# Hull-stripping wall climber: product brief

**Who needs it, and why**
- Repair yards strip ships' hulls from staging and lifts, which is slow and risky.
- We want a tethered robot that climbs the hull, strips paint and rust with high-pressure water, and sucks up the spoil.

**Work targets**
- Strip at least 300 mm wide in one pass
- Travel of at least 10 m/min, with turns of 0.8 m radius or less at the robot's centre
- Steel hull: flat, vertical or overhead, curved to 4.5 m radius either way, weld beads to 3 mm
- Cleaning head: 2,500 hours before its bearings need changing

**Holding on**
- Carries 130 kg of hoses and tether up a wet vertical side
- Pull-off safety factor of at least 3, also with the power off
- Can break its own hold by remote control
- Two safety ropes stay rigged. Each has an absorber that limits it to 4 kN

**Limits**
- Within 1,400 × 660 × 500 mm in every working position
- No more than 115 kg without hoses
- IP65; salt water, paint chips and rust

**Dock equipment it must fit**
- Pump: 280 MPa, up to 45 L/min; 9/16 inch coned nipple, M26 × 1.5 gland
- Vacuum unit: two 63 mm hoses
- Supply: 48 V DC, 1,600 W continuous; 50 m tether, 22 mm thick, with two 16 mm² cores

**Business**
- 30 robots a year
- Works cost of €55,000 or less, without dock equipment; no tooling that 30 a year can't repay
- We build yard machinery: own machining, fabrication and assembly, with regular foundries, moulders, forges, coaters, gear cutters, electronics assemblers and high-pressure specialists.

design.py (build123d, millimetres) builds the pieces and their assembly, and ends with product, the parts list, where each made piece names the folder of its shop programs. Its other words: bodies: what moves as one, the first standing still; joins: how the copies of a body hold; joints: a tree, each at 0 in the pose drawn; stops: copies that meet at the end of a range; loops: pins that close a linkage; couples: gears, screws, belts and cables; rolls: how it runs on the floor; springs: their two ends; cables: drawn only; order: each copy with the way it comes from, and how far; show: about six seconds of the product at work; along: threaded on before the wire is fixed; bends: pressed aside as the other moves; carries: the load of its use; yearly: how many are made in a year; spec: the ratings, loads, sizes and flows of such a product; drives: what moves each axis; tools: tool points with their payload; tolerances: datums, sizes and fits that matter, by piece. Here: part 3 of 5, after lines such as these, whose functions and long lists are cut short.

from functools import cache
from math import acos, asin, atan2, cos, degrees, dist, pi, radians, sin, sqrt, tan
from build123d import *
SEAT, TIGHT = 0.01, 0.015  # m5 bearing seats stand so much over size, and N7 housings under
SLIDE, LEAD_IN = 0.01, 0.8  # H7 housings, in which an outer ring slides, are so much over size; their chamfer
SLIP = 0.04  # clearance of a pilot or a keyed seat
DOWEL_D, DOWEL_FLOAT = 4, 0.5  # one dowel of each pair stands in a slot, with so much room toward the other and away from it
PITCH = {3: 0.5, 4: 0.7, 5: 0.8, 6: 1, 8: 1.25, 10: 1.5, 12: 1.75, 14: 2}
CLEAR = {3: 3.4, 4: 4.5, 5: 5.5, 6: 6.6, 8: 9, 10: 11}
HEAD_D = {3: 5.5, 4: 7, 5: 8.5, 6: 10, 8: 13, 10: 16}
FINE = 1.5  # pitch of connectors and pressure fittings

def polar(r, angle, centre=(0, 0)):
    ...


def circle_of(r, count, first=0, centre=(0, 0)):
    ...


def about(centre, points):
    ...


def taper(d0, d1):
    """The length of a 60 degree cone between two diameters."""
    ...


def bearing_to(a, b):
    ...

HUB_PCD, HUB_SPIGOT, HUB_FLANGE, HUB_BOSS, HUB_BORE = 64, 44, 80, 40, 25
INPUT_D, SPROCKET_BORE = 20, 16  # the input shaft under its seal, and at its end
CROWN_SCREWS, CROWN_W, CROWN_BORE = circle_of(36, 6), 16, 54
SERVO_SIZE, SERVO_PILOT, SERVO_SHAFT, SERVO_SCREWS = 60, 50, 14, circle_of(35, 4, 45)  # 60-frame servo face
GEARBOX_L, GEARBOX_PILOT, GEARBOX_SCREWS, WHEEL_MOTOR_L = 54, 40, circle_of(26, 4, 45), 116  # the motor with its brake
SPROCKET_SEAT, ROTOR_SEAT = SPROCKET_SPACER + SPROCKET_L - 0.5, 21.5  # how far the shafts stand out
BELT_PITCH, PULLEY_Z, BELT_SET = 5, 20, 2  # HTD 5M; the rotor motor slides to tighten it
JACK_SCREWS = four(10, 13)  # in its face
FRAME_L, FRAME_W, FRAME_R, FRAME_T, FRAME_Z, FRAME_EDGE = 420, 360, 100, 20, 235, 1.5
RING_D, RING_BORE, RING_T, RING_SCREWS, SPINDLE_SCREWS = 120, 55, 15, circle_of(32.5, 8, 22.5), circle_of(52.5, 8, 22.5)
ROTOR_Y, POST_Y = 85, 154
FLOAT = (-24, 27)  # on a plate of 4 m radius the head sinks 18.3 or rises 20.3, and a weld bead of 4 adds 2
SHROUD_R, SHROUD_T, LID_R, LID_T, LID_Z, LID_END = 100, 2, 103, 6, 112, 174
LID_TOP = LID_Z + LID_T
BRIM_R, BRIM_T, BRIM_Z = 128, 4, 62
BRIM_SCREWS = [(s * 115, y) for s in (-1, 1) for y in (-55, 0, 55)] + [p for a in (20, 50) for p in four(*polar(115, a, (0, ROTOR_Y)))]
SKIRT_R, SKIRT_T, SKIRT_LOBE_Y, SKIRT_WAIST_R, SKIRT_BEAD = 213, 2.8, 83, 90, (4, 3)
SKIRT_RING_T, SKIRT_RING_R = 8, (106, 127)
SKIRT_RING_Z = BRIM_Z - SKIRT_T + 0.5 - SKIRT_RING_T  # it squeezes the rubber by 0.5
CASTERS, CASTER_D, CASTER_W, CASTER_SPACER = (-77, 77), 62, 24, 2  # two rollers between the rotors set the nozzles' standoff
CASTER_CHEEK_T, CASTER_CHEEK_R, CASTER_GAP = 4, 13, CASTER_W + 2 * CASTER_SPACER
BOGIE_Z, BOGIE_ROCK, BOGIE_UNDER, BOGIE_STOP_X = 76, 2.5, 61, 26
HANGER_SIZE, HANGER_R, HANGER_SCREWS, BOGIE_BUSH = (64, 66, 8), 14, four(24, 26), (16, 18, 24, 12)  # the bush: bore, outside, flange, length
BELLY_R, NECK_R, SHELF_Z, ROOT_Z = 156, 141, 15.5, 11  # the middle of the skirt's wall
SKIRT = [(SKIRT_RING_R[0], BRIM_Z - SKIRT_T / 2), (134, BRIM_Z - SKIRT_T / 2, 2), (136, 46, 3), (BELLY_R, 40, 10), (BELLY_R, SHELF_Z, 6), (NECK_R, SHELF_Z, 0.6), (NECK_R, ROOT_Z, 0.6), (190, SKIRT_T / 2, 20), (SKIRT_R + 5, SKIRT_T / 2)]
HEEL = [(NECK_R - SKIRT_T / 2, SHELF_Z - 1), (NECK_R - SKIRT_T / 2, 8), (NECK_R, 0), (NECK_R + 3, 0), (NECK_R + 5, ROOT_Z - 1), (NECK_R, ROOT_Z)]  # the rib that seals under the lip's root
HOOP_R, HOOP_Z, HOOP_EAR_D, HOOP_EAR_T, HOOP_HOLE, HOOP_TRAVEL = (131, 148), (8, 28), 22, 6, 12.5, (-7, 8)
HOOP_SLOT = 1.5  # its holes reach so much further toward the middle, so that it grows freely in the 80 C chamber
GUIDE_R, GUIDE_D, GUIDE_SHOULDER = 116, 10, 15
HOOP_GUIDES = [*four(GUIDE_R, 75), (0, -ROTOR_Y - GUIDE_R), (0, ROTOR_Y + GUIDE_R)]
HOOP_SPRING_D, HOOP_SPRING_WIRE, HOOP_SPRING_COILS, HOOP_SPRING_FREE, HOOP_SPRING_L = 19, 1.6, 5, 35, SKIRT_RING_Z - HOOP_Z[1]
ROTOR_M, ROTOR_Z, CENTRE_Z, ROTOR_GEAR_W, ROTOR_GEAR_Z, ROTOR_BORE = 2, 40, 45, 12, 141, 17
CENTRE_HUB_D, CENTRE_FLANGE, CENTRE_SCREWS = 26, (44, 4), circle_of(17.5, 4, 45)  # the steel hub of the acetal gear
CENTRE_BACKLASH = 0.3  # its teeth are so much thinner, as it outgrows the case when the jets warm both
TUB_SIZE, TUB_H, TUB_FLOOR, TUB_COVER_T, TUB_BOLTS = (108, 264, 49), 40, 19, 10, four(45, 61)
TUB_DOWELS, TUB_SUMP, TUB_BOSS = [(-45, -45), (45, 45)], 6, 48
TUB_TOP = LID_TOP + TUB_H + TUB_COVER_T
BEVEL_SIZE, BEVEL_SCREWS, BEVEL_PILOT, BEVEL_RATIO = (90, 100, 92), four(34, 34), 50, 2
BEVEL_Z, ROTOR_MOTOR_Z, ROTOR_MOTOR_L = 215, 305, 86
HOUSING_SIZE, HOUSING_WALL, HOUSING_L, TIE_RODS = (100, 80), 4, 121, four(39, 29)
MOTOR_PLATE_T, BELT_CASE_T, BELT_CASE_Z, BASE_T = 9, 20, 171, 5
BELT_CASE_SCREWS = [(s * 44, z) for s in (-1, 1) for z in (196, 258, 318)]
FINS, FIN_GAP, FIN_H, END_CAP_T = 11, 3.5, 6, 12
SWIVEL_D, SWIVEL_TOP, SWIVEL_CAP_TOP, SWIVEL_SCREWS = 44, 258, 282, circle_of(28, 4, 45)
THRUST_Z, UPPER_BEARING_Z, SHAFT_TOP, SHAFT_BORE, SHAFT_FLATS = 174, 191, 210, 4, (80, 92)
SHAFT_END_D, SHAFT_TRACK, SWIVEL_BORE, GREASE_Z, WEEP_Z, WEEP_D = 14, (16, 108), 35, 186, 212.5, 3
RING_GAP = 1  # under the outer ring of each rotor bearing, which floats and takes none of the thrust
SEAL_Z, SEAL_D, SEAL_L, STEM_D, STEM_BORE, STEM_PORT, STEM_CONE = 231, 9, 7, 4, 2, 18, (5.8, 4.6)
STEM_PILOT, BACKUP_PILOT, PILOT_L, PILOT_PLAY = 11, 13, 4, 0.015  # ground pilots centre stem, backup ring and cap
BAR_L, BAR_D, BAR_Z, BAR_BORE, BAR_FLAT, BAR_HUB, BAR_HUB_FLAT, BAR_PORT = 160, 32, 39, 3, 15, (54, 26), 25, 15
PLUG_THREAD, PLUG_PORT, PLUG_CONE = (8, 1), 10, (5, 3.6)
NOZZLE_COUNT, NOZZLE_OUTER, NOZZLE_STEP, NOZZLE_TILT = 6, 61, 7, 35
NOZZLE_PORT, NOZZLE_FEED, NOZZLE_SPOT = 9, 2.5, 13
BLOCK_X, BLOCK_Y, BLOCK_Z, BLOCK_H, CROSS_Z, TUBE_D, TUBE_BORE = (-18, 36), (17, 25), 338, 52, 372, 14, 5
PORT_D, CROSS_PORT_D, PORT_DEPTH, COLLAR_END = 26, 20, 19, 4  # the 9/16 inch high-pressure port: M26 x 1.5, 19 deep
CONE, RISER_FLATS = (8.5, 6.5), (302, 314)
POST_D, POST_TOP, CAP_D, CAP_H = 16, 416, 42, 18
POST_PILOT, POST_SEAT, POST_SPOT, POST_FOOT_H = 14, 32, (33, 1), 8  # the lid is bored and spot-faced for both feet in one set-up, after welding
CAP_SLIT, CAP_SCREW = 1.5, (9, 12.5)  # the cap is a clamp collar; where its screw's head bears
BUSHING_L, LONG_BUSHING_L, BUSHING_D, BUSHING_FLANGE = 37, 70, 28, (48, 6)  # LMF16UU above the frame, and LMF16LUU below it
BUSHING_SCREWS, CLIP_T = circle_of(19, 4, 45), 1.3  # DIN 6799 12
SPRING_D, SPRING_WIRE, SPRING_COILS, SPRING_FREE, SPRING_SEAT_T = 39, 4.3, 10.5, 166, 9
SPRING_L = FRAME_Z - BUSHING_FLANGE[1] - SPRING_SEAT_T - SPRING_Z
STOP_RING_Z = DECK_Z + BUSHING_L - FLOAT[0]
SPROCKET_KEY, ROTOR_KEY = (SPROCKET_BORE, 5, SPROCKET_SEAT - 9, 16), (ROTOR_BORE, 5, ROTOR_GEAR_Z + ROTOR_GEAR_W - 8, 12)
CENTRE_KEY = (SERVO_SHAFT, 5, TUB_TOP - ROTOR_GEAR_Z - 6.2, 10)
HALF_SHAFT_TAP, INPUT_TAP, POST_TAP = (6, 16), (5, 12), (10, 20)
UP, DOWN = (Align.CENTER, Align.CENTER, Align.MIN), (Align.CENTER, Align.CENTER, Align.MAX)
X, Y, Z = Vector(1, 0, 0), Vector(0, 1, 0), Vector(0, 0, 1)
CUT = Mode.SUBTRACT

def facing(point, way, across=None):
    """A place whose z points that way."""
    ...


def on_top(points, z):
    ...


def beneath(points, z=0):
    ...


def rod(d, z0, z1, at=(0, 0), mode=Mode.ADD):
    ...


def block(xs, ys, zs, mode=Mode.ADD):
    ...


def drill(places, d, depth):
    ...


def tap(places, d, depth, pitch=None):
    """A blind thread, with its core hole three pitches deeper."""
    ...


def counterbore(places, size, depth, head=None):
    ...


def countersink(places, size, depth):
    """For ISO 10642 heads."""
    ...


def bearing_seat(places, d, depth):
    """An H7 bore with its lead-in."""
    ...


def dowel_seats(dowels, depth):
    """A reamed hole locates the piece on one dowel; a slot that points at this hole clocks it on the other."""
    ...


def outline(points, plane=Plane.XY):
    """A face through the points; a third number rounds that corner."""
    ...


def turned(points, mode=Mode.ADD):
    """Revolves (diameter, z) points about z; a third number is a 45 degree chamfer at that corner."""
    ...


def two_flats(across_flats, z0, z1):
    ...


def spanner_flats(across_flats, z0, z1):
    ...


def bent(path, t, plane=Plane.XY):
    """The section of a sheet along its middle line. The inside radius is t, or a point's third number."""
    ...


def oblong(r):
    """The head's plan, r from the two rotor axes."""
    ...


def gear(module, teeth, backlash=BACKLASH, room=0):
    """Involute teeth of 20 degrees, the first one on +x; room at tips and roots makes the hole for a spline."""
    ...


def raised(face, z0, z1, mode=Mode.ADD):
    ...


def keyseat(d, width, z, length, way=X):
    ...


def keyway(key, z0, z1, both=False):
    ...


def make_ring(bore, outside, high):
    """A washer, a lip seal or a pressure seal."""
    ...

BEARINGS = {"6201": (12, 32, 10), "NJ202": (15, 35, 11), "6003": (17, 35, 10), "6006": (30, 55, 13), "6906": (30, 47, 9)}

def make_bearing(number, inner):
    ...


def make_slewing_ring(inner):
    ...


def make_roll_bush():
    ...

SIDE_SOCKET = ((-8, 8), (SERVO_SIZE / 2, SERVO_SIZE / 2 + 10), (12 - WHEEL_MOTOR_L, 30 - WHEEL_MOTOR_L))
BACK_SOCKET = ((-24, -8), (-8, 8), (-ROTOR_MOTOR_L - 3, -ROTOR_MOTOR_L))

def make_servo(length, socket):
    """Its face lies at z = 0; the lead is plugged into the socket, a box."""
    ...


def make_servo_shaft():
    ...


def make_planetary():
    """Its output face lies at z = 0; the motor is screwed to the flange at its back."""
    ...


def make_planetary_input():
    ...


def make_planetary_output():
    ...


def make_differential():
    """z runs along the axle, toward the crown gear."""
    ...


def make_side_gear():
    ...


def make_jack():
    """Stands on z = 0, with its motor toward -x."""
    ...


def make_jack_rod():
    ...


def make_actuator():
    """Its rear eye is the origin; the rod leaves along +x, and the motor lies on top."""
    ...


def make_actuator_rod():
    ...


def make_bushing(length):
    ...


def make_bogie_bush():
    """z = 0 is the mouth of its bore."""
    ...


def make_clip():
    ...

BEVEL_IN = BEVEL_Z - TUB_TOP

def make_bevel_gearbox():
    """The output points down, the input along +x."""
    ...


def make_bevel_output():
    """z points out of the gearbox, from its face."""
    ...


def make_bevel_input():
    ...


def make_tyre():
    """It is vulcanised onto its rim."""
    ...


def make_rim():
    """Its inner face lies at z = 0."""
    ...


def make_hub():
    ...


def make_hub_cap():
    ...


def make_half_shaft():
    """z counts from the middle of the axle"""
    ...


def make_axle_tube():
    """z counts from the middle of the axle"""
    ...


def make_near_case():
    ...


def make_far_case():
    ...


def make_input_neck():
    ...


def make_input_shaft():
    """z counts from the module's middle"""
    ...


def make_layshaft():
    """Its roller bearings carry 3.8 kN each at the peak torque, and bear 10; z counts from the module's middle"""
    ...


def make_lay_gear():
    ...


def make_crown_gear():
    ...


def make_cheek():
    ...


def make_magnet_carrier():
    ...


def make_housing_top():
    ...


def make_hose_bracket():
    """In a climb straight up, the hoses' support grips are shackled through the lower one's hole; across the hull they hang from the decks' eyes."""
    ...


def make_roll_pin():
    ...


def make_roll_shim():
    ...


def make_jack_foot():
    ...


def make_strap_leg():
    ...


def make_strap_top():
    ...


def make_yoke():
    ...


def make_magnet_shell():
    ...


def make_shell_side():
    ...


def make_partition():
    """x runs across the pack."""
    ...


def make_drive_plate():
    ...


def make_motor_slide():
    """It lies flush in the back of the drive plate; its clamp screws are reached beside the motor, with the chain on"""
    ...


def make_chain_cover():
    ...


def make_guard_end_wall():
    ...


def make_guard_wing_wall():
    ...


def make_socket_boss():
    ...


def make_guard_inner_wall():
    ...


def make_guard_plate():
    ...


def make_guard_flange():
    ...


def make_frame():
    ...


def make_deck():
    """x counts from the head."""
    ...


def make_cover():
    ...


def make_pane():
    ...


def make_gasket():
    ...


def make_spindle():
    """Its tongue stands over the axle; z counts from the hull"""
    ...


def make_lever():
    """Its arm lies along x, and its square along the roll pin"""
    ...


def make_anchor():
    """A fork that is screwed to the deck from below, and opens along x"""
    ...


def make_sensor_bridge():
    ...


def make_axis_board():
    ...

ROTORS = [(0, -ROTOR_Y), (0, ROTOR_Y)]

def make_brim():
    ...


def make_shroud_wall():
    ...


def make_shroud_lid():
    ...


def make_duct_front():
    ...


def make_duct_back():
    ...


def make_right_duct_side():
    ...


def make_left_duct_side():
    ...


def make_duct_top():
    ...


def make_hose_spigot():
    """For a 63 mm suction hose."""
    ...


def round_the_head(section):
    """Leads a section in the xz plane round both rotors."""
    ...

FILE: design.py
def skirt_plan(inset=0):
    """Two lobes, blended at the waist."""
    r, lean = SKIRT_R - inset, asin(SKIRT_LOBE_Y / (SKIRT_R + SKIRT_WAIST_R))
    x, y, waist = r * cos(lean), SKIRT_LOBE_Y - r * sin(lean), SKIRT_LOBE_Y / tan(lean) - SKIRT_WAIST_R - inset
    arcs = [((x, y), (0, SKIRT_LOBE_Y + r), (-x, y)), ((-x, y), (-waist, 0), (-x, -y))]
    return Face(Wire([Edge.make_three_point_arc(*((s * a, s * b) for a, b in arc)) for s in (1, -1) for arc in arcs]))


def make_skirt():
    with BuildPart() as skirt:
        round_the_head(bent(SKIRT, SKIRT_T, Plane.XZ) + outline(HEEL, Plane.XZ))
        raised(skirt_plan(), 0, BRIM_Z, Mode.INTERSECT)
        raised(skirt_plan() - skirt_plan(SKIRT_BEAD[0]), SKIRT_T, SKIRT_T + SKIRT_BEAD[1])
        drill(on_top(BRIM_SCREWS, BRIM_Z), CLEAR[4], SKIRT_T)
    return skirt.part


def make_skirt_ring():
    with BuildPart() as ring:
        raised(oblong(SKIRT_RING_R[1]) - oblong(SKIRT_RING_R[0]), 0, SKIRT_RING_T)
        drill(on_top(BRIM_SCREWS, SKIRT_RING_T), 4, SKIRT_RING_T)
        drill(on_top(HOOP_GUIDES, SKIRT_RING_T), 5, SKIRT_RING_T)
    return ring.part


def make_skirt_hoop():
    """The skirt's neck lies in its rebate. It is stiff in its plane, and bends enough across it to follow the hull"""
    (inner, outer), (low, top), half = HOOP_R, HOOP_Z, HOOP_EAR_D / 2
    with BuildPart() as hoop:
        raised(oblong(outer), SHELF_Z + SKIRT_T / 2, top)
        raised(oblong(NECK_R - SKIRT_T / 2), low, top)
        raised(oblong(inner), low, top, CUT)
        with BuildSketch(Plane.XY.offset(top)):
            for x, y in HOOP_GUIDES:
                with Locations(Pos(x, y) * Rot(0, 0, bearing_to((0, 0), (x, 0) if x else (0, y)))):
                    add(outline([(-half, -half, half - 1), (inner - GUIDE_R + 2, -half), (inner - GUIDE_R + 2, half), (-half, half, half - 1)]))
        extrude(amount=-HOOP_EAR_T)
        fillet([e for e in hoop.edges().filter_by(Axis.Z) if abs(e.length - HOOP_EAR_T) < 1e-6 and oblong(inner).wire().distance_to((e.center().X, e.center().Y, 0)) < 1e-3], 4)
        with BuildSketch(Plane.XY.offset(top)):
            for at in HOOP_GUIDES:
                inward = bearing_to(at, (0, 0))
                with Locations(polar(HOOP_SLOT / 2, inward, at)):
                    SlotCenterToCenter(HOOP_SLOT, HOOP_HOLE, rotation=inward)
        extrude(amount=-HOOP_EAR_T, mode=CUT)
    return hoop.part


GUIDE_FOOT, GUIDE_STOP = HOOP_Z[1] - HOOP_EAR_T + HOOP_TRAVEL[0], HOOP_Z[1] + HOOP_TRAVEL[1]


def make_hoop_guide():
    """Its shoulder and the washer under it end the hoop's travel; z counts from the hull"""
    with BuildPart() as guide:
        turned([(CLEAR[5], GUIDE_FOOT), (GUIDE_D, GUIDE_FOOT, 0.5), (GUIDE_D, GUIDE_STOP), (GUIDE_SHOULDER, GUIDE_STOP, 0.3), (GUIDE_SHOULDER, SKIRT_RING_Z, 0.5), (CLEAR[5], SKIRT_RING_Z)])
    return guide.part


def make_hoop_spring():
    with BuildPart() as spring:  # the envelope of its coils
        rod(HOOP_SPRING_D, 0, HOOP_SPRING_L)
        rod(HOOP_SPRING_D - 2 * HOOP_SPRING_WIRE, 0, HOOP_SPRING_L, mode=CUT)
    return spring.part


HANGER_Z, HANGER_HALF = LID_Z - HANGER_SIZE[2], CASTER_GAP / 2 - 1.2
BOGIE_TOP = BOGIE_Z + (HANGER_Z - BOGIE_Z - BOGIE_STOP_X * sin(radians(BOGIE_ROCK))) / cos(radians(BOGIE_ROCK))

BOGIE_AXES = [(0, BOGIE_Z), *((x, CASTER_D / 2) for x in CASTERS)]


def make_caster_cheek():
    """A side of the bogie, which arches over the nozzle bars; its top corners stop on the hanger. y counts from the hull"""
    r, x, z = CASTER_CHEEK_R, CASTERS[1], CASTER_D / 2
    right = [(x - 2 * r, BOGIE_UNDER, 8), (x - r, z + r, 8), (x - r, z - r, 10), (x + r, z - r, 10), (x + r, z + r, 10), (x - r, BOGIE_Z + 5, 20), (BOGIE_STOP_X, BOGIE_TOP)]
    with BuildPart() as cheek:
        raised(outline(right + [(-p[0], *p[1:]) for p in right[::-1]]), 0, CASTER_CHEEK_T)
        drill(on_top(BOGIE_AXES, CASTER_CHEEK_T), 10.3, CASTER_CHEEK_T)
    return cheek.part


def make_bogie_hanger():
    """z counts from the lid's underside"""
    long, wide, thick = HANGER_SIZE
    pivot = BOGIE_Z - LID_Z
    with BuildPart() as hanger:
        with BuildSketch():
            RectangleRounded(long, wide, 5)
        extrude(amount=-thick)
        block((-HANGER_R, HANGER_R), (-HANGER_HALF, HANGER_HALF), (pivot - HANGER_R, -thick))
        drill([facing((0, HANGER_HALF, pivot), Y)], BOGIE_BUSH[1], 2 * HANGER_HALF)
        counterbore(beneath(HANGER_SCREWS, -thick), 6, thick, 1.5)
    return hanger.part


# ---------------------------------------------------------------- rotor drive
def make_rotor_case():
    with BuildPart() as case:
        with BuildSketch():
            RectangleRounded(*TUB_SIZE)
        extrude(amount=TUB_H)
        with BuildSketch(Plane.XY.offset(TUB_SUMP)):
            Circle(ROTOR_M * (CENTRE_Z + 4) / 2)
            with Locations(*ROTORS):
                Circle(ROTOR_M * (ROTOR_Z + 4) / 2)
        extrude(amount=TUB_H, mode=CUT)
        for rotor in ROTORS:
            rod(TUB_BOSS, 0, TUB_FLOOR, rotor)
        bearing_seat(on_top(ROTORS, TUB_FLOOR), 35, BEARINGS["6003"][2] + RING_GAP)
        drill(on_top(TUB_DOWELS, TUB_H), 3.97, 10)
        drill(on_top(ROTORS, TUB_FLOOR), 30, TUB_FLOOR)
        drill(on_top(TUB_BOLTS, TUB_H), CLEAR[6], TUB_H)
    return case.part


def make_rotor_case_cover():
    with BuildPart() as cover:
        with BuildSketch():
            RectangleRounded(*TUB_SIZE)
        extrude(amount=TUB_COVER_T)
        rod(BEVEL_PILOT, 0, TUB_COVER_T, mode=CUT)
        drill(on_top(ROTORS, TUB_COVER_T), 30, TUB_COVER_T)
        drill(on_top([p for rotor in ROTORS for p in about(rotor, SWIVEL_SCREWS)], TUB_COVER_T), 5, TUB_COVER_T)
        counterbore(on_top(TUB_BOLTS, TUB_COVER_T), 6, TUB_COVER_T, 1)
        dowel_seats(TUB_DOWELS, TUB_COVER_T)
        counterbore(beneath(BEVEL_SCREWS), 6, TUB_COVER_T, 6.5)
    return cover.part


CENTRE_WEB = ROTOR_GEAR_W - CENTRE_FLANGE[1]


def make_centre_gear():
    with BuildPart() as wheel:
        raised(gear(ROTOR_M, CENTRE_Z, CENTRE_BACKLASH), 0, ROTOR_GEAR_W)
        rod(CENTRE_HUB_D, 0, ROTOR_GEAR_W, mode=CUT)
        rod(CENTRE_FLANGE[0] + 0.5, CENTRE_WEB, ROTOR_GEAR_W, mode=CUT)
        drill(on_top(CENTRE_SCREWS, CENTRE_WEB), 4.1, CENTRE_WEB)
    return wheel.part


def make_centre_hub():
    with BuildPart() as hub:
        turned([(0, 0), (CENTRE_HUB_D - 0.1, 0, 0.5), (CENTRE_HUB_D - 0.1, CENTRE_WEB), (CENTRE_FLANGE[0], CENTRE_WEB), (CENTRE_FLANGE[0], ROTOR_GEAR_W, 0.3), (0, ROTOR_GEAR_W)])
        keyway(CENTRE_KEY, 0, ROTOR_GEAR_W)
        drill(on_top(CENTRE_SCREWS, ROTOR_GEAR_W), 4, CENTRE_FLANGE[1])
    return hub.part


ROTOR_HUB = ROTOR_GEAR_Z - LID_TOP - TUB_FLOOR


def make_rotor_gear():
    with BuildPart() as wheel:
        raised(gear(ROTOR_M, ROTOR_Z), 0, ROTOR_GEAR_W)
        rod(25, -ROTOR_HUB, 0)
        keyway(ROTOR_KEY, -ROTOR_HUB, ROTOR_GEAR_W)
        drill(on_top(circle_of(24, 6, 30), ROTOR_GEAR_W), 16, ROTOR_GEAR_W)
    return wheel.part


HOUSING_TOP = ROTOR_MOTOR_Z + HOUSING_SIZE[1] / 2


def motor_plate_blank(t):
    """x is the head's y, and y counts from the hull."""
    half = HOUSING_SIZE[0] / 2
    raised(outline([(-half, BELT_CASE_Z, 4), (half, BELT_CASE_Z, 4), (half, HOUSING_TOP, 4), (-half, HOUSING_TOP, 4)]), 0, t)


def make_motor_plate():
    with BuildPart() as plate:
        motor_plate_blank(MOTOR_PLATE_T)
        drill(on_top([(0, BEVEL_Z)], MOTOR_PLATE_T), BEVEL_PILOT, MOTOR_PLATE_T)
        with BuildSketch():
            with Locations((0, ROTOR_MOTOR_Z)):
                SlotCenterToCenter(BELT_SET, SERVO_PILOT + 0.4, rotation=90)
                with Locations(*SERVO_SCREWS):
                    SlotCenterToCenter(BELT_SET, CLEAR[5], rotation=90)
        extrude(amount=MOTOR_PLATE_T, mode=CUT)
        counterbore(on_top(about((0, BEVEL_Z), BEVEL_SCREWS), MOTOR_PLATE_T), 6, MOTOR_PLATE_T, 6)
        drill(on_top(about((0, ROTOR_MOTOR_Z), TIE_RODS), MOTOR_PLATE_T), 5, MOTOR_PLATE_T)
        drill(on_top(BELT_CASE_SCREWS, MOTOR_PLATE_T), 4, MOTOR_PLATE_T)
    return plate.part


def make_belt_case():
    with BuildPart() as case:
        motor_plate_blank(BELT_CASE_T)
        raised(outline([(-36, BELT_CASE_Z + 5, 10), (36, BELT_CASE_Z + 5, 10), (36, HOUSING_TOP - 4, 10), (-36, HOUSING_TOP - 4, 10)]), 0, BELT_CASE_T - 3, CUT)
        counterbore(on_top(BELT_CASE_SCREWS, BELT_CASE_T), 4, BELT_CASE_T, 6)
    return case.part


MOTOR_SOCKET = 108  # behind the motor, on the far side, where a hand reaches it from the open end


def make_motor_housing():
    """A length of rectangular tube, along z."""
    with BuildPart() as housing:
        with BuildSketch():
            RectangleRounded(*HOUSING_SIZE, HOUSING_WALL + 0.5)
            RectangleRounded(HOUSING_SIZE[0] - 2 * HOUSING_WALL, HOUSING_SIZE[1] - 2 * HOUSING_WALL, 0.5, mode=CUT)
        extrude(amount=-HOUSING_L)
        drill([facing((HOUSING_SIZE[0] / 2, 0, -MOTOR_SOCKET), X)], 16, HOUSING_WALL)
    return housing.part


def make_finned_cap():
    wide, high = HOUSING_SIZE
    with BuildPart() as cap:
        with BuildSketch():
            RectangleRounded(wide, high, HOUSING_WALL + 0.5)
        extrude(amount=END_CAP_T)
        with BuildSketch():
            RectangleRounded(wide - 2 * HOUSING_WALL - 0.4, high - 2 * HOUSING_WALL - 0.4, 2)
        extrude(amount=-2)
        with Locations((0, 0, END_CAP_T)):
            with GridLocations(6, 0, FINS, 1):
                Box(FIN_GAP, high, FIN_H, align=DOWN, mode=CUT)
        drill(on_top(TIE_RODS, END_CAP_T), CLEAR[5], END_CAP_T + 2)
        drill(on_top(TIE_RODS, END_CAP_T), 13, END_CAP_T - 3)
    return cap.part


def make_motor_base():
    with BuildPart() as base:
        x0, x1, half = BEVEL_SIZE[0] / 2 - HOUSING_L - END_CAP_T, BEVEL_SIZE[0] / 2 - 0.5, HOUSING_SIZE[0] / 2 + 3
        raised(outline([(x0, -half, 3), (x1, -half, 3), (x1, half, 3), (x0, half, 3)]), 0, BASE_T)
        countersink(on_top(BEVEL_SCREWS, BASE_T), 5, BASE_T)
    return base.part


# ---------------------------------------------------------------- water path: z counts from the hull
PRESSURE, PROOF, AUTOFRETTAGE, CROSSING_R, PRESSURE_STEEL = 280, 420, 550, 0.5, "15-5PH vacuum-remelted, aged H1025"  # MPa
CAP_THREAD, CAP_NOSE, RING_Z = (238, SWIVEL_TOP), UPPER_BEARING_Z + 10.2, SHAFT_TOP + 5.5
LIP_TOP, PILOT_TOP, RING_FLOOR = CAP_NOSE + 7, 230, SEAL_Z - PILOT_L
RISER_FLOOR, STEM_FLOOR, STEM_TOP, BAR_TOP = SWIVEL_CAP_TOP - PORT_DEPTH, SHAFT_TOP - STEM_PORT, SEAL_Z + SEAL_L + 2, BAR_Z + BAR_HUB_FLAT
BAR_SEAT_Z, COLLAR_Z, LOWER_BEARING_Z = BAR_TOP - BAR_PORT, THRUST_Z + 10, LID_TOP + TUB_FLOOR - BEARINGS["6003"][2]
TAP_SHORT = 2.5  # a port's thread ends so far from its floor
STEM_THREAD, RING_THREAD = (STEM_FLOOR + TAP_SHORT + 2, SHAFT_TOP - PILOT_L - 1.5), (RING_Z, RING_FLOOR - TAP_SHORT - 1.5)
SHAFT_THREAD = (BAR_SEAT_Z + taper(SHAFT_END_D, CONE[0]), BAR_TOP + 2)
GREASE_PORT, WEEP_GROOVE = facing((-SWIVEL_D / 2, 0, GREASE_Z), -X), (WEEP_Z - 2.5, WEEP_Z + 2.5)


def cone_end(floor, way, d, bore, cone=CONE):
    """A tube's end as it sits in the seat in a port's floor; way points from the floor to the mouth."""
    tip = floor - way * taper(*cone)
    return [(bore, tip), (cone[1], tip), (d, tip + way * taper(d, cone[1]))]


def collar_end(floor, way, d):
    """The same with a collar, on which a gland nut presses."""
    *tip, neck = cone_end(floor, way, CONE[0] + 1.2, TUBE_BORE)
    return [*tip, neck, (d, neck[1], 0.4), (d, floor + way * COLLAR_END, 0.3), (TUBE_D, floor + way * COLLAR_END)]


def pressure_port(place, d, depth, reach, bore=TUBE_BORE, cone=CONE, pitch=FINE):
    """A thread, a cone seat in its floor, and the passage."""
    drill([place], d, depth - TAP_SHORT)
    drill([place], d - pitch, depth)
    with Locations(place * Pos(0, 0, -depth)):
        Cone(bore / 2, cone[0] / 2, taper(cone[0], bore), align=DOWN, mode=CUT)
    drill([place], bore, reach)


def weep_holes(d, depth):
    """Four, so that one of them drains however the robot hangs"""
    drill([Rot(0, 0, 90 * k) * facing((d / 2, 0, WEEP_Z), X) for k in range(4)], WEEP_D, depth)


def make_swivel_body():
    """One ground bore centres the bearings and the cap."""
    bore = SWIVEL_BORE + SLIDE
    with BuildPart() as body:
        turned([(22, TUB_TOP - 4, 0.3), (30 - SLIP, TUB_TOP - 4, 0.5), (30 - SLIP, TUB_TOP), (66, TUB_TOP, 0.5), (66, TUB_TOP + 8, 0.5), (SWIVEL_D, TUB_TOP + 8), (SWIVEL_D, SWIVEL_TOP, 0.5), (38, SWIVEL_TOP), (38, CAP_THREAD[0] + 3), (38.4, CAP_THREAD[0] + 3), (38.4, CAP_THREAD[0] - 1), (bore, CAP_THREAD[0] - 1, 1), (bore, THRUST_Z), (22, THRUST_Z)])
        drill(on_top(SWIVEL_SCREWS, TUB_TOP + 8), CLEAR[5], 8)
        weep_holes(SWIVEL_D, 6)
        drill([GREASE_PORT], 6, 6)
    return body.part


def make_swivel_cap():
    """Its nose holds a lip seal, which turns what the pressure seal lets by out through the weep holes."""
    top, nose, groove = SWIVEL_CAP_TOP, SWIVEL_BORE - PILOT_PLAY, WEEP_GROOVE
    outside = [(nose, CAP_NOSE, 0.5), (nose, groove[0]), (32, groove[0]), (32, groove[1]), (nose, groove[1]), (nose, PILOT_TOP), (34, PILOT_TOP), (34, CAP_THREAD[0]), (38, CAP_THREAD[0], 1), (38, SWIVEL_TOP - 3), (35.8, SWIVEL_TOP - 3), (35.8, SWIVEL_TOP), (SWIVEL_D, SWIVEL_TOP, 0.5), (SWIVEL_D, top, 1.5), (0, top)]
    inside = [(0, SEAL_Z + SEAL_L), (SEAL_D, SEAL_Z + SEAL_L), (SEAL_D, SEAL_Z, 0.4), (BACKUP_PILOT, SEAL_Z), (BACKUP_PILOT, RING_FLOOR), (16 - FINE, RING_FLOOR), (16 - FINE, RING_FLOOR - TAP_SHORT), (16, RING_FLOOR - TAP_SHORT), (16, RING_Z - 0.5), (26, RING_Z - 0.5), (26, LIP_TOP), (30, LIP_TOP), (30, CAP_NOSE, 0.5)]
    with BuildPart() as cap:
        turned(outside + inside)
        pressure_port(Pos(0, 0, top), TUBE_D, PORT_DEPTH, top - SEAL_Z - SEAL_L)
        spanner_flats(41, SWIVEL_TOP + 8, top)
        weep_holes(SWIVEL_BORE, 6)
        drill([facing((SWIVEL_D / 2, 0, RISER_FLOOR + TAP_SHORT / 2), X)], 2, 16.5)  # weep hole
    return cap.part


def make_backup_ring():
    pilot = BACKUP_PILOT - PILOT_PLAY
    with BuildPart() as ring:
        turned([(STEM_D + 1, RING_Z), (16, RING_Z, 0.8), (16, RING_THREAD[1], 1), (pilot, RING_THREAD[1]), (pilot, SEAL_Z, 0.4), (STEM_D + 0.05, SEAL_Z), (STEM_D + 0.05, SEAL_Z - 6), (STEM_D + 1, SEAL_Z - 6)])
        drill(beneath([(-5, 0), (5, 0)], RING_Z), 2, 3)
    return ring.part


STEM_FLANGE, STEM_PILOT_Z, STEM_FLATS = (SHAFT_TOP + 0.5, SHAFT_TOP + 3.5), SHAFT_TOP - PILOT_L + 0.5, 11.5


def make_seal_stem():
    """Its pilot and its running land are ground together"""
    (under, over), pilot = STEM_FLANGE, STEM_PILOT - PILOT_PLAY
    with BuildPart() as stem:
        turned([*cone_end(STEM_FLOOR, 1, 8.4, STEM_BORE, STEM_CONE), (8.4, STEM_THREAD[0] - 0.8), (10, STEM_THREAD[0]), (10, STEM_THREAD[1]), (8.4, STEM_THREAD[1]), (8.4, STEM_PILOT_Z), (pilot, STEM_PILOT_Z, 0.3), (pilot, under), (13, under, 0.3), (13, over, 0.3), (STEM_D, over), (STEM_D, STEM_TOP, 0.4), (STEM_BORE, STEM_TOP)])
        two_flats(STEM_FLATS, under, over)
    return stem.part


def make_rotor_shaft():
    gear_top, thread, seat, (track, track_z) = ROTOR_GEAR_Z + ROTOR_GEAR_W, SHAFT_THREAD[1], ROTOR_BORE + SEAT, SHAFT_TRACK
    end = [*cone_end(BAR_SEAT_Z, 1, SHAFT_END_D, SHAFT_BORE), (SHAFT_END_D, thread), (11.8, thread), (11.8, thread + 3), (SHAFT_END_D, thread + 3), (SHAFT_END_D, track_z - 3), (track, track_z), (track, LOWER_BEARING_Z - 1)]
    with BuildPart() as shaft:
        turned([*end, (seat, LOWER_BEARING_Z - 0.5), (seat, gear_top), (20 + SEAT, gear_top, 0.5), (20 + SEAT, COLLAR_Z), (32, COLLAR_Z, 0.3), (32, UPPER_BEARING_Z - RING_GAP, 0.5), (22, UPPER_BEARING_Z - RING_GAP), (22, UPPER_BEARING_Z, 0.3), (seat, UPPER_BEARING_Z), (seat, SHAFT_TOP, 0.8), (SHAFT_BORE, SHAFT_TOP)])
        pressure_port(Pos(0, 0, SHAFT_TOP), 10, STEM_PORT, STEM_PORT + 3, SHAFT_BORE, STEM_CONE, 1)
        drill([Pos(0, 0, SHAFT_TOP)], STEM_PILOT, PILOT_L)
        two_flats(12, *SHAFT_FLATS)
        keyseat(*ROTOR_KEY)
    return shaft.part


BAR_ENDS, BAR_INLET = [facing((0, 0, s * BAR_L / 2), Z * s) for s in (-1, 1)], facing((BAR_HUB_FLAT, 0, 0), X)
NOZZLE_PORTS = [Rot(180 * k, 0, 0) * Pos(0, 0, NOZZLE_OUTER - k * NOZZLE_STEP) * Rot(0, NOZZLE_TILT - 90, 0) * Pos(0, 0, BAR_FLAT + 1) for k in range(NOZZLE_COUNT)]  # on either end in turn


def make_nozzle_bar():
    """It lies along z, with its shaft toward +x. One narrow gallery runs right through, and the drillings meet it at nearly its own size"""
    (hub, hub_l), end = BAR_HUB, BAR_L / 2
    with BuildPart() as bar:
        turned([(BAR_BORE, -end), (BAR_D, -end, 3), (BAR_D, -hub_l / 2, 2), (hub, -hub_l / 2, 1), (hub, hub_l / 2, 1), (BAR_D, hub_l / 2, 2), (BAR_D, end, 3), (BAR_BORE, end)])
        for xs in ((-hub, -BAR_FLAT), (BAR_HUB_FLAT, hub)):
            block(xs, (-hub, hub), (-end, end), CUT)
        pressure_port(BAR_INLET, SHAFT_END_D, BAR_PORT, BAR_HUB_FLAT, NOZZLE_FEED)
        for place in BAR_ENDS:
            pressure_port(place, PLUG_THREAD[0], PLUG_PORT, PLUG_PORT + 3, BAR_BORE, PLUG_CONE, PLUG_THREAD[1])
        drill([port * Pos(0, 0, 8) for port in NOZZLE_PORTS], NOZZLE_SPOT, 8)
        drill(NOZZLE_PORTS, 6, NOZZLE_PORT - 1.5)
        drill(NOZZLE_PORTS, 5.25, NOZZLE_PORT)
        drill(NOZZLE_PORTS, NOZZLE_FEED, BAR_FLAT + 1)
    return bar.part


RISER_PORT, INLET_PORT = facing((0, 0, BLOCK_Z), -Z), facing((BLOCK_X[1], 0, CROSS_Z), X)


def cross_port(toward):
    return facing((0, toward * BLOCK_Y[1], CROSS_Z), Y * toward)


def pressure_block(toward, cross_d):
    """Each port has a weep hole at its floor."""
    (x0, x1), z0, z1, weep = BLOCK_X, BLOCK_Z, BLOCK_Z + BLOCK_H, PORT_DEPTH - TAP_SHORT / 2
    corners = [(x0, z0 + 4), (x0 + 4, z0), (x1 - 4, z0), (x1, z0 + 4), (x1, z1 - 4), (x1 - 4, z1), (x0 + 4, z1), (x0, z1 - 4)]
    extrude(Pos(0, -toward * BLOCK_Y[0]) * outline(corners, Plane.XZ), sum(BLOCK_Y), dir=Y * toward)
    pressure_port(RISER_PORT, PORT_D, PORT_DEPTH, CROSS_Z - BLOCK_Z + TUBE_BORE / 2)
    pressure_port(cross_port(toward), cross_d, PORT_DEPTH, BLOCK_Y[1] + 4)
    drill([facing((0, -toward * BLOCK_Y[0], z0 + weep), Y * -toward)], 2, 6)
    drill([Pos(0, toward * (BLOCK_Y[1] - weep), z1)], 2, z1 - CROSS_Z - cross_d / 2 + 1.5)


def make_inlet_block():
    with BuildPart() as inlet:
        pressure_block(-1, CROSS_PORT_D)
        pressure_port(INLET_PORT, PORT_D, PORT_DEPTH, BLOCK_X[1] + TUBE_BORE / 2)  # takes the hose's 9/16 inch nipple, which is bent up to clear the cover
        drill([INLET_PORT * facing((0, BLOCK_Z + BLOCK_H - CROSS_Z, TAP_SHORT / 2 - PORT_DEPTH), Y)], 2, 7)
    return inlet.part


def make_elbow_block():
    with BuildPart() as elbow:
        pressure_block(1, TUBE_D)
        pressure_port(INLET_PORT, TUBE_D, PORT_DEPTH, BLOCK_X[1] + TUBE_BORE / 2)  # for a gauge, plugged
        drill([INLET_PORT * facing((0, BLOCK_Z + BLOCK_H - CROSS_Z, TAP_SHORT / 2 - PORT_DEPTH), Y)], 2, 13)
    return elbow.part


CROSS_HALF = ROTOR_Y - BLOCK_Y[1] + PORT_DEPTH
CROSS_THREAD, RISER_THREAD = ((floor + taper(TUBE_D, CONE[0]), floor + long) for floor, long in ((-CROSS_HALF, 22), (RISER_FLOOR, 30)))
CROSS_FLATS = (PORT_DEPTH - CROSS_HALF + 5, PORT_DEPTH - CROSS_HALF + 17)


def make_cross_tube():
    """Screwed into the elbow block by its flats, with 65 N m; its collar lets the inlet block be turned parallel."""
    with BuildPart() as tube:
        turned(cone_end(-CROSS_HALF, 1, TUBE_D, TUBE_BORE) + collar_end(CROSS_HALF, -1, CROSS_PORT_D - 2)[::-1])
        two_flats(12, *CROSS_FLATS)
    return tube.part


def make_riser():
    with BuildPart() as riser:
        turned(cone_end(RISER_FLOOR, 1, TUBE_D, TUBE_BORE) + collar_end(BLOCK_Z + PORT_DEPTH, -1, 20)[::-1])
        two_flats(12, *RISER_FLATS)
    return riser.part


GLAND_TIP, GLAND_HEAD, CROSS_GLAND_HEAD = COLLAR_END - PORT_DEPTH, (27, 30, 13), (22, 24.5, 8)  # across flats, across corners, top


def gland(d, across_flats, corners, top):
    """z = 0 is the mouth of its port."""
    turned([(TUBE_D + 0.3, GLAND_TIP, 0.3), (d, GLAND_TIP, 1), (d, -1), (d - 2.2, -1), (d - 2.2, 2), (corners, 2, 1), (corners, top, 1), (TUBE_D + 0.3, top, 0.3)])
    spanner_flats(across_flats, 2, top)


def make_gland_nut():
    with BuildPart() as nut:
        gland(PORT_D, *GLAND_HEAD)
    return nut.part


def make_cross_gland():
    with BuildPart() as nut:
        gland(CROSS_PORT_D, *CROSS_GLAND_HEAD)
    return nut.part


# ---------------------------------------------------------------- head suspension
def make_post():
    """z counts from the hull."""
    foot = LID_TOP
    with BuildPart() as post:
        turned([(0, foot), (POST_D, foot, 0.8), (POST_D, STOP_RING_Z - 0.1), (12, STOP_RING_Z - 0.1), (12, STOP_RING_Z + CLIP_T + 0.1), (POST_D, STOP_RING_Z + CLIP_T + 0.1), (POST_D, POST_TOP, 0.8), (0, POST_TOP)])
        tap([facing((0, 0, foot), -Z)], *POST_TAP)
    return post.part


SPRING_BORE = SPRING_D - 2 * SPRING_WIRE
FOOT_RIM = FRAME_Z - LONG_BUSHING_L - FLOAT[1] - LID_TOP  # it meets the long bushing, and ends the head's way up


def make_post_foot():
    """Its pilot and seat locate and square the post; z counts from the lid's top"""
    pilot, seat, flange, guide = POST_PILOT - SLIP, -POST_SPOT[1], SPRING_D - 2, SPRING_BORE - 1
    with BuildPart() as foot:
        turned([(CLEAR[10], 1 - LID_T), (pilot, 1 - LID_T, 0.5), (pilot, seat), (POST_SEAT, seat, 0.3), (POST_SEAT, 2), (flange, POST_FOOT_H - 2), (flange, POST_FOOT_H, 0.3), (guide, POST_FOOT_H), (guide, FOOT_RIM, 0.5), (POST_D + SLIP, FOOT_RIM, 0.5), (POST_D + SLIP, 0), (CLEAR[10], 0)])
    return foot.part


def make_spring():
    with BuildPart() as spring:  # the envelope of its coils
        turned([(SPRING_BORE, 0), (SPRING_D, 0), (SPRING_D, SPRING_L), (SPRING_BORE, SPRING_L)])
    return spring.part


def make_spring_seat():
    """It is the nut of the screws that draw both bushings onto the frame"""
    with BuildPart() as seat:
        turned([(BUSHING_D + 0.2, 0, 0.3), (BUSHING_FLANGE[0], 0, 0.5), (BUSHING_FLANGE[0], SPRING_SEAT_T, 0.5), (BUSHING_D + 0.2, SPRING_SEAT_T, 0.5)])
        drill(on_top(BUSHING_SCREWS, SPRING_SEAT_T), 4, SPRING_SEAT_T)
    return seat.part


CAP_SCREW_SEAT = facing((*CAP_SCREW, CAP_H / 2), X)


def make_post_cap():
    with BuildPart() as cap:
        turned([(POST_D + 0.05, 0, 0.5), (CAP_D, 0, 1), (CAP_D, CAP_H, 1), (POST_D + 0.05, CAP_H, 0.5)])
        block((-CAP_SLIT / 2, CAP_SLIT / 2), (0, CAP_D), (0, CAP_H), CUT)
        drill([CAP_SCREW_SEAT * Pos(0, 0, CAP_D / 2)], HEAD_D[4] + 1, CAP_D / 2)
        drill([CAP_SCREW_SEAT], CLEAR[4], CAP_SCREW[0])
        drill([CAP_SCREW_SEAT], 4, CAP_D)
        drill([facing((-CAP_D / 2, CAP_SCREW[1], CAP_H / 2), -X)], CLEAR[4], CAP_SCREW[0])
    return cap.part


# ---------------------------------------------------------------- parts list
ALU, SHEET, STAINLESS, HARD_STAINLESS, GEAR_STEEL, ACETAL = "aluminium 6061-T6", "aluminium 5052-H32", "stainless steel 304", "stainless steel 420", "alloy steel 42CrMo4", "acetal (POM)"
GREY, DARK, LIGHT, TEAL, BLACK = "#7c7f82 paint", "#3b3c3e paint", "#a9aaa8 paint", "#62d2c4 paint", "#1c1c1d paint"
PRESSURE_PART = f"{PRESSURE_STEEL}; bores abrasive-flow polished, crossings R{CROSSING_R}; autofrettage {AUTOFRETTAGE} MPa; proof test {PROOF} MPa"
SHAPES, PIECES = {}, {}


def thread(male, d, pitch, place, start, end):
    """A thread on the z axis of a place."""
    return {"male": male, "d": d, "pitch": pitch, "from": [round(v, 3) for v in (place * Pos(0, 0, start)).position], "to": [round(v, 3) for v in (place * Pos(0, 0, end)).position]}


def male(d, start, end, pitch=FINE):
    return [thread(True, d, pitch, Pos(), start, end)]


def female(places, d, depth, pitch=None):
    return [thread(False, d, pitch or PITCH[d], place, 0, -depth) for place in places]


def made(name, shape, material, finish, **more):
    SHAPES[name], PIECES[name] = shape, {"folder": name.lower().replace(" ", "_"), "material": material, "finish": finish, **more}


def bought(name, shape, sold_as, finish="steel", grams=None, **more):
    SHAPES[name], PIECES[name] = shape, {"bought": sold_as, "finish": finish, **({"grams": grams} if grams else {}), **more}


def ports(places, d, depth=PORT_DEPTH, pitch=FINE):
    return female(places, d, depth - TAP_SHORT, pitch)


def slot_tolerances(dowels):
    """Both flanks of a dowel's slot are finished in one pass, in the set-up that bores the piece's seats."""
    flanks = [polar((DOWEL_D + SLIP) / 2, bearing_to(*dowels) + a, dowels[0]) for a in (-90, 90)]
    return {"general": "ISO 2768-mK", "features": [{"at": xyz((*at, 3)), "place": 0.02} for at in flanks]}


def square_tolerances(side, z, turn=0):
    """The four flats of a square that begins at z are finished in one pass."""
    return {"general": "ISO 2768-mK", "features": [{"at": xyz((*at, z + 3)), "place": 0.02} for at in circle_of(side / 2, 4, turn)]}


made("Tyre", make_tyre, "rubber NR", "#38383a rubber")  # 80 Shore A
made("Rim", make_rim, ALU, "aluminium")
made("Hub", make_hub, GEAR_STEEL, "zinc steel")
made("Hub cap", make_hub_cap, ALU, "aluminium")
made("Half shaft", make_half_shaft, GEAR_STEEL, "blackened steel")
made("Axle tube", make_axle_tube, ALU, DARK)
made("Near case", make_near_case, ALU, TEAL)
made("Far case", make_far_case, ALU, TEAL)
made("Input neck", make_input_neck, ALU, TEAL)
made("Input shaft", make_input_shaft, GEAR_STEEL, "blackened steel")
made("Layshaft", make_layshaft, GEAR_STEEL, "blackened steel")
made("Lay gear", make_lay_gear, GEAR_STEEL, "blackened steel")
made("Crown gear", make_crown_gear, GEAR_STEEL, "blackened steel")
made("Cheek", make_cheek, ALU, DARK)
made("Magnet carrier", make_magnet_carrier, ALU, DARK)
made("Housing top", make_housing_top, ALU, DARK)
made("Hose bracket", make_hose_bracket, ALU, GREY)
made("Roll pin", make_roll_pin, HARD_STAINLESS, "stainless steel")
made("Roll shim", make_roll_shim, STAINLESS, "stainless steel")
made("Jack foot", make_jack_foot, ALU, GREY)
made("Strap leg", make_strap_leg, STAINLESS, "stainless steel")
made("Strap top", make_strap_top, STAINLESS, "stainless steel")
made("Yoke", make_yoke, "mild steel S235", BLACK)
made("Magnet shell", make_magnet_shell, STAINLESS, BLACK)
made("Shell side", make_shell_side, STAINLESS, BLACK)
made("Magnet partition", make_partition, STAINLESS, "stainless steel")
made("Drive plate", make_drive_plate, ALU, GREY)
made("Motor slide", make_motor_slide, ALU, "aluminium")
made("Chain cover", make_chain_cover, ACETAL, "#d2c832 plastic")
made("Guard end wall", make_guard_end_wall, SHEET, LIGHT)
made("Guard wing wall", make_guard_wing_wall, SHEET, LIGHT)
made("Guard inner wall", make_guard_inner_wall, SHEET, LIGHT)
made("Guard plate", make_guard_plate, SHEET, LIGHT)
made("Guard flange", make_guard_flange, SHEET, LIGHT)
made("Socket boss", make_socket_boss, ALU, LIGHT)
made("Frame", make_frame, ALU, GREY)
made("Deck", make_deck, ALU, "aluminium")
made("Cover", make_cover, "ASA", "#c80f14 paint")

made("Pane", make_pane, "acrylic", "#0c1010 plastic")
made("Gasket", make_gasket, "rubber EPDM", "black rubber")
made("Spindle", make_spindle, "aluminium 7075-T6", "aluminium")
made("Lever", make_lever, "aluminium 7075-T6", "aluminium")
made("Anchor", make_anchor, "aluminium 7075-T6", "aluminium")
made("Sensor bridge", make_sensor_bridge, SHEET, "aluminium")
made("Axis board", make_axis_board, "FR4", "green plastic")
made("Brim", make_brim, STAINLESS, "chrome")
made("Shroud wall", make_shroud_wall, STAINLESS, "chrome")
made("Shroud lid", make_shroud_lid, STAINLESS, "chrome")
made("Duct front", make_duct_front, STAINLESS, "stainless steel")
made("Duct back", make_duct_back, STAINLESS, "stainless steel")
made("Right duct side", make_right_duct_side, STAINLESS, "stainless steel")
made("Left duct side", make_left_duct_side, STAINLESS, "stainless steel")
made("Duct top", make_duct_top, STAINLESS, "stainless steel")
made("Hose spigot", make_hose_spigot, STAINLESS, "stainless steel")
made("Skirt", make_skirt, "rubber NR", "#403e3a rubber")
made("Skirt ring", make_skirt_ring, ALU, "aluminium")
made("Skirt hoop", make_skirt_hoop, "HDPE", "black plastic")
made("Hoop guide", make_hoop_guide, ALU, "aluminium")
made("Hoop spring", make_hoop_spring, STAINLESS, "stainless steel")
made("Caster cheek", make_caster_cheek, STAINLESS, "stainless steel")
made("Bogie hanger", make_bogie_hanger, ALU, "aluminium")
made("Rotor case", make_rotor_case, ALU, DARK)
made("Rotor case cover", make_rotor_case_cover, ALU, DARK)
made("Centre gear", make_centre_gear, ACETAL, "white plastic")
made("Centre hub", make_centre_hub, "steel C45", "blackened steel")
made("Rotor gear", make_rotor_gear, "steel C45", "blackened steel")
made("Motor plate", make_motor_plate, ALU, DARK, threads=female(on_top(about((0, ROTOR_MOTOR_Z), TIE_RODS), MOTOR_PLATE_T), 5, MOTOR_PLATE_T))
made("Belt case", make_belt_case, ALU, DARK)
made("Motor housing", make_motor_housing, "aluminium 6063-T6", DARK)
made("Finned cap", make_finned_cap, ALU, "aluminium")
made("Motor base", make_motor_base, ALU, GREY)
made("Swivel body", make_swivel_body, STAINLESS, "stainless steel", threads=female([Pos(0, 0, SWIVEL_TOP)], 38, SWIVEL_TOP - CAP_THREAD[0] - 3, FINE))
made("Swivel cap", make_swivel_cap, HARD_STAINLESS, "stainless steel", ordered_as=PRESSURE_PART, threads=male(38, CAP_THREAD[0], SWIVEL_TOP - 3) + ports([Pos(0, 0, SWIVEL_CAP_TOP)], TUBE_D) + ports(beneath([(0, 0)], RING_Z), 16, RING_FLOOR - RING_Z))
made("Backup ring", make_backup_ring, "phosphor bronze", "bronze", threads=male(16, *RING_THREAD))
made("Seal stem", make_seal_stem, HARD_STAINLESS, "stainless steel", ordered_as=PRESSURE_PART, threads=male(10, *STEM_THREAD, 1))
made("Rotor shaft", make_rotor_shaft, HARD_STAINLESS, "stainless steel", ordered_as=PRESSURE_PART, threads=male(SHAFT_END_D, *SHAFT_THREAD) + ports([Pos(0, 0, SHAFT_TOP - PILOT_L)], 10, STEM_PORT - PILOT_L, 1))
made("Nozzle bar", make_nozzle_bar, HARD_STAINLESS, "stainless steel", ordered_as=PRESSURE_PART, threads=ports([BAR_INLET], SHAFT_END_D, BAR_PORT))
made("Inlet block", make_inlet_block, HARD_STAINLESS, "stainless steel", ordered_as=PRESSURE_PART, threads=ports([RISER_PORT, INLET_PORT], PORT_D) + ports([cross_port(-1)], CROSS_PORT_D))
made("Elbow block", make_elbow_block, HARD_STAINLESS, "stainless steel", ordered_as=PRESSURE_PART, threads=ports([RISER_PORT], PORT_D) + ports([cross_port(1), INLET_PORT], TUBE_D))
made("Cross tube", make_cross_tube, HARD_STAINLESS, "stainless steel", ordered_as=PRESSURE_PART, threads=male(TUBE_D, *CROSS_THREAD))
made("Riser", make_riser, HARD_STAINLESS, "stainless steel", ordered_as=PRESSURE_PART, threads=male(TUBE_D, *RISER_THREAD))
made("Gland nut", make_gland_nut, "stainless steel 316", "stainless steel", threads=male(PORT_D, GLAND_TIP + 1, -1))
made("Cross gland", make_cross_gland, HARD_STAINLESS, "stainless steel", threads=male(CROSS_PORT_D, GLAND_TIP + 1, -1))
made("Post", make_post, "hardened shaft steel", "chrome")
made("Post foot", make_post_foot, STAINLESS, "stainless steel")
made("Spring", make_spring, "spring steel", "#e0b030 paint")
made("Spring seat", make_spring_seat, ALU, "aluminium")
made("Post cap", make_post_cap, ACETAL, "#f0ece4 plastic")

SERVO, REDUCER, BEVEL = "servo motor 48 V 400 W 3000 rpm 1.27 N m with encoder", "planetary gearbox 20:1, 60 frame, 16 shaft on taper roller bearings for 3000 N radial, IP65", "spiral bevel gearbox 2:1, size 90"
DIFFERENTIAL, SLEWING = "limited-slip differential gearbox 400 N m, splined side gears", "crossed roller bearing RU85 55x120x15, sealed, static moment 1370 N m"
ACTUATOR, JACK_UNIT = "linear actuator 24 V 50 W 3000 N 8 mm/s, 70 stroke, self-locking", "linear actuator 24 V 40 W 5000 N 3 mm/s, 50 stroke, self-locking, with end switches, IP66"
WHEEL_SERVO = SERVO + " and 24 V brake of 2 N m, IP65"
SHAFT_END = female([Pos(0, 0, ROTOR_SEAT)], 4, 11)
bought("Wheel motor", lambda: make_servo(WHEEL_MOTOR_L, SIDE_SOCKET), WHEEL_SERVO, "black paint", 1350, threads=female(on_top(SERVO_SCREWS, 0), 5, 12))
bought("Wheel motor shaft", make_servo_shaft, WHEEL_SERVO, grams=400)
bought("Rotor motor", lambda: make_servo(ROTOR_MOTOR_L, BACK_SOCKET), SERVO, "black paint", 950, threads=female(on_top(SERVO_SCREWS, 0), 5, 12))
bought("Rotor motor shaft", make_servo_shaft, SERVO, grams=350, threads=SHAFT_END)
bought("Planetary", make_planetary, REDUCER, grams=750, threads=female(on_top(GEARBOX_SCREWS, 0), 5, 11))
bought("Planetary input", make_planetary_input, REDUCER, grams=50)
bought("Planetary output", make_planetary_output, REDUCER, grams=220, threads=female([Pos(0, 0, SPROCKET_SEAT)], 5, 13))
bought("Differential", make_differential, DIFFERENTIAL, grams=900, threads=female(on_top(CROWN_SCREWS, 11), 6, 10))
bought("Near side gear", make_side_gear, DIFFERENTIAL, grams=130)
bought("Far side gear", make_side_gear, DIFFERENTIAL, grams=130)
bought("Bevel gearbox", make_bevel_gearbox, BEVEL, BLACK, 1900, threads=female(beneath(BEVEL_SCREWS) + [facing((BEVEL_SIZE[0] / 2, y, BEVEL_IN + z), X) for y, z in BEVEL_SCREWS], 6, 8) + female(on_top(BEVEL_SCREWS, BEVEL_SIZE[2]), 5, 7))
bought("Bevel output", make_bevel_output, BEVEL, grams=260, threads=female([Pos(0, 0, TUB_TOP - ROTOR_GEAR_Z - 0.5)], 4, 11))
bought("Bevel input", make_bevel_input, BEVEL, grams=150, threads=SHAFT_END)
bought("Jack", make_jack, JACK_UNIT, GREY, 850, threads=female(beneath(JACK_SCREWS), 5, 10))
bought("Jack rod", make_jack_rod, JACK_UNIT, "black paint", 150)
bought("Actuator", make_actuator, ACTUATOR, "aluminium", 850)
bought("Actuator rod", make_actuator_rod, ACTUATOR, "stainless steel", 140)
bought("Slewing outer ring", lambda: make_slewing_ring(False), SLEWING, grams=620)
bought("Slewing inner ring", lambda: make_slewing_ring(True), SLEWING, grams=380, threads=female(on_top(RING_SCREWS, RING_T), 5, RING_T))
for number, (sold_as, grams) in {"6201": ("ball bearing 6201", 37), "NJ202": ("cylindrical roller bearing NJ202", 48), "6003": ("stainless ball bearing 6003 2RS", 39), "6006": ("ball bearing 6006 2RS", 116), "6906": ("ball bearing 6906 2RS", 48)}.items():
    for ring, share in (("inner", 0.3), ("outer", 0.7)):
        bought(f"Bearing {number} {ring}", lambda n=number, r=ring: make_bearing(n, r == "inner"), sold_as, grams=round(grams * share))
bought("Thrust bearing seat", lambda: make_ring(21, 35, 7.2), "cylindrical roller thrust bearing 81104", grams=25)
bought("Thrust bearing washer", lambda: make_ring(20, 34.6, 2.75), "cylindrical roller thrust bearing 81104", grams=13)
bought("Wheel seal", lambda: make_ring(HUB_BOSS, 55, 7), "lip seal 40x55x7", "black rubber", 14, material="rubber NBR")
bought("Spindle seal", lambda: make_ring(30, 42, 7), "lip seal 30x42x7", "black rubber", 9, material="rubber NBR")
bought("Input seal", lambda: make_ring(INPUT_D, 30, 7), "lip seal 20x30x7", "black rubber", 5, material="rubber NBR")
bought("Rotor seal", lambda: make_ring(SHAFT_TRACK[0], 30, 7), "lip seal 16x30x7", "black rubber", 6, material="rubber FKM")
bought("Swivel seal", lambda: make_ring(ROTOR_BORE, 30, 7), "lip seal 17x30x7", "black rubber", 6, material="rubber FKM")
bought("Pressure seal", lambda: make_ring(STEM_D - 0.6, SEAL_D + 0.4, SEAL_L), "swivel seal 4x9x7 for 300 MPa, polymer lip with rubber energiser", "white plastic", 1, material="rubber NBR")
bought("Roll bush", make_roll_bush, "flanged bronze bush 16x20x16", "bronze", 18, material="phosphor bronze")
bought("Ball bushing", lambda: make_bushing(BUSHING_L), "flanged linear ball bushing LMF16UU, stainless, 1180 N static", "stainless steel", 120)
bought("Long ball bushing", lambda: make_bushing(LONG_BUSHING_L), "flanged linear ball bushing LMF16LUU, stainless, 2350 N static", "stainless steel", 190)
bought("Bogie bush", make_bogie_bush, "flanged polymer plain bush 16x18x12, for wet running", "grey plastic", 1.3, material=ACETAL)
bought("Bogie sleeve", lambda: make_ring(10.2, BOGIE_BUSH[0], CASTER_GAP), "ground spacer sleeve 10.2x16x28, stainless", "stainless steel", 26)
bought("Stop ring", make_clip, "DIN6799 12")
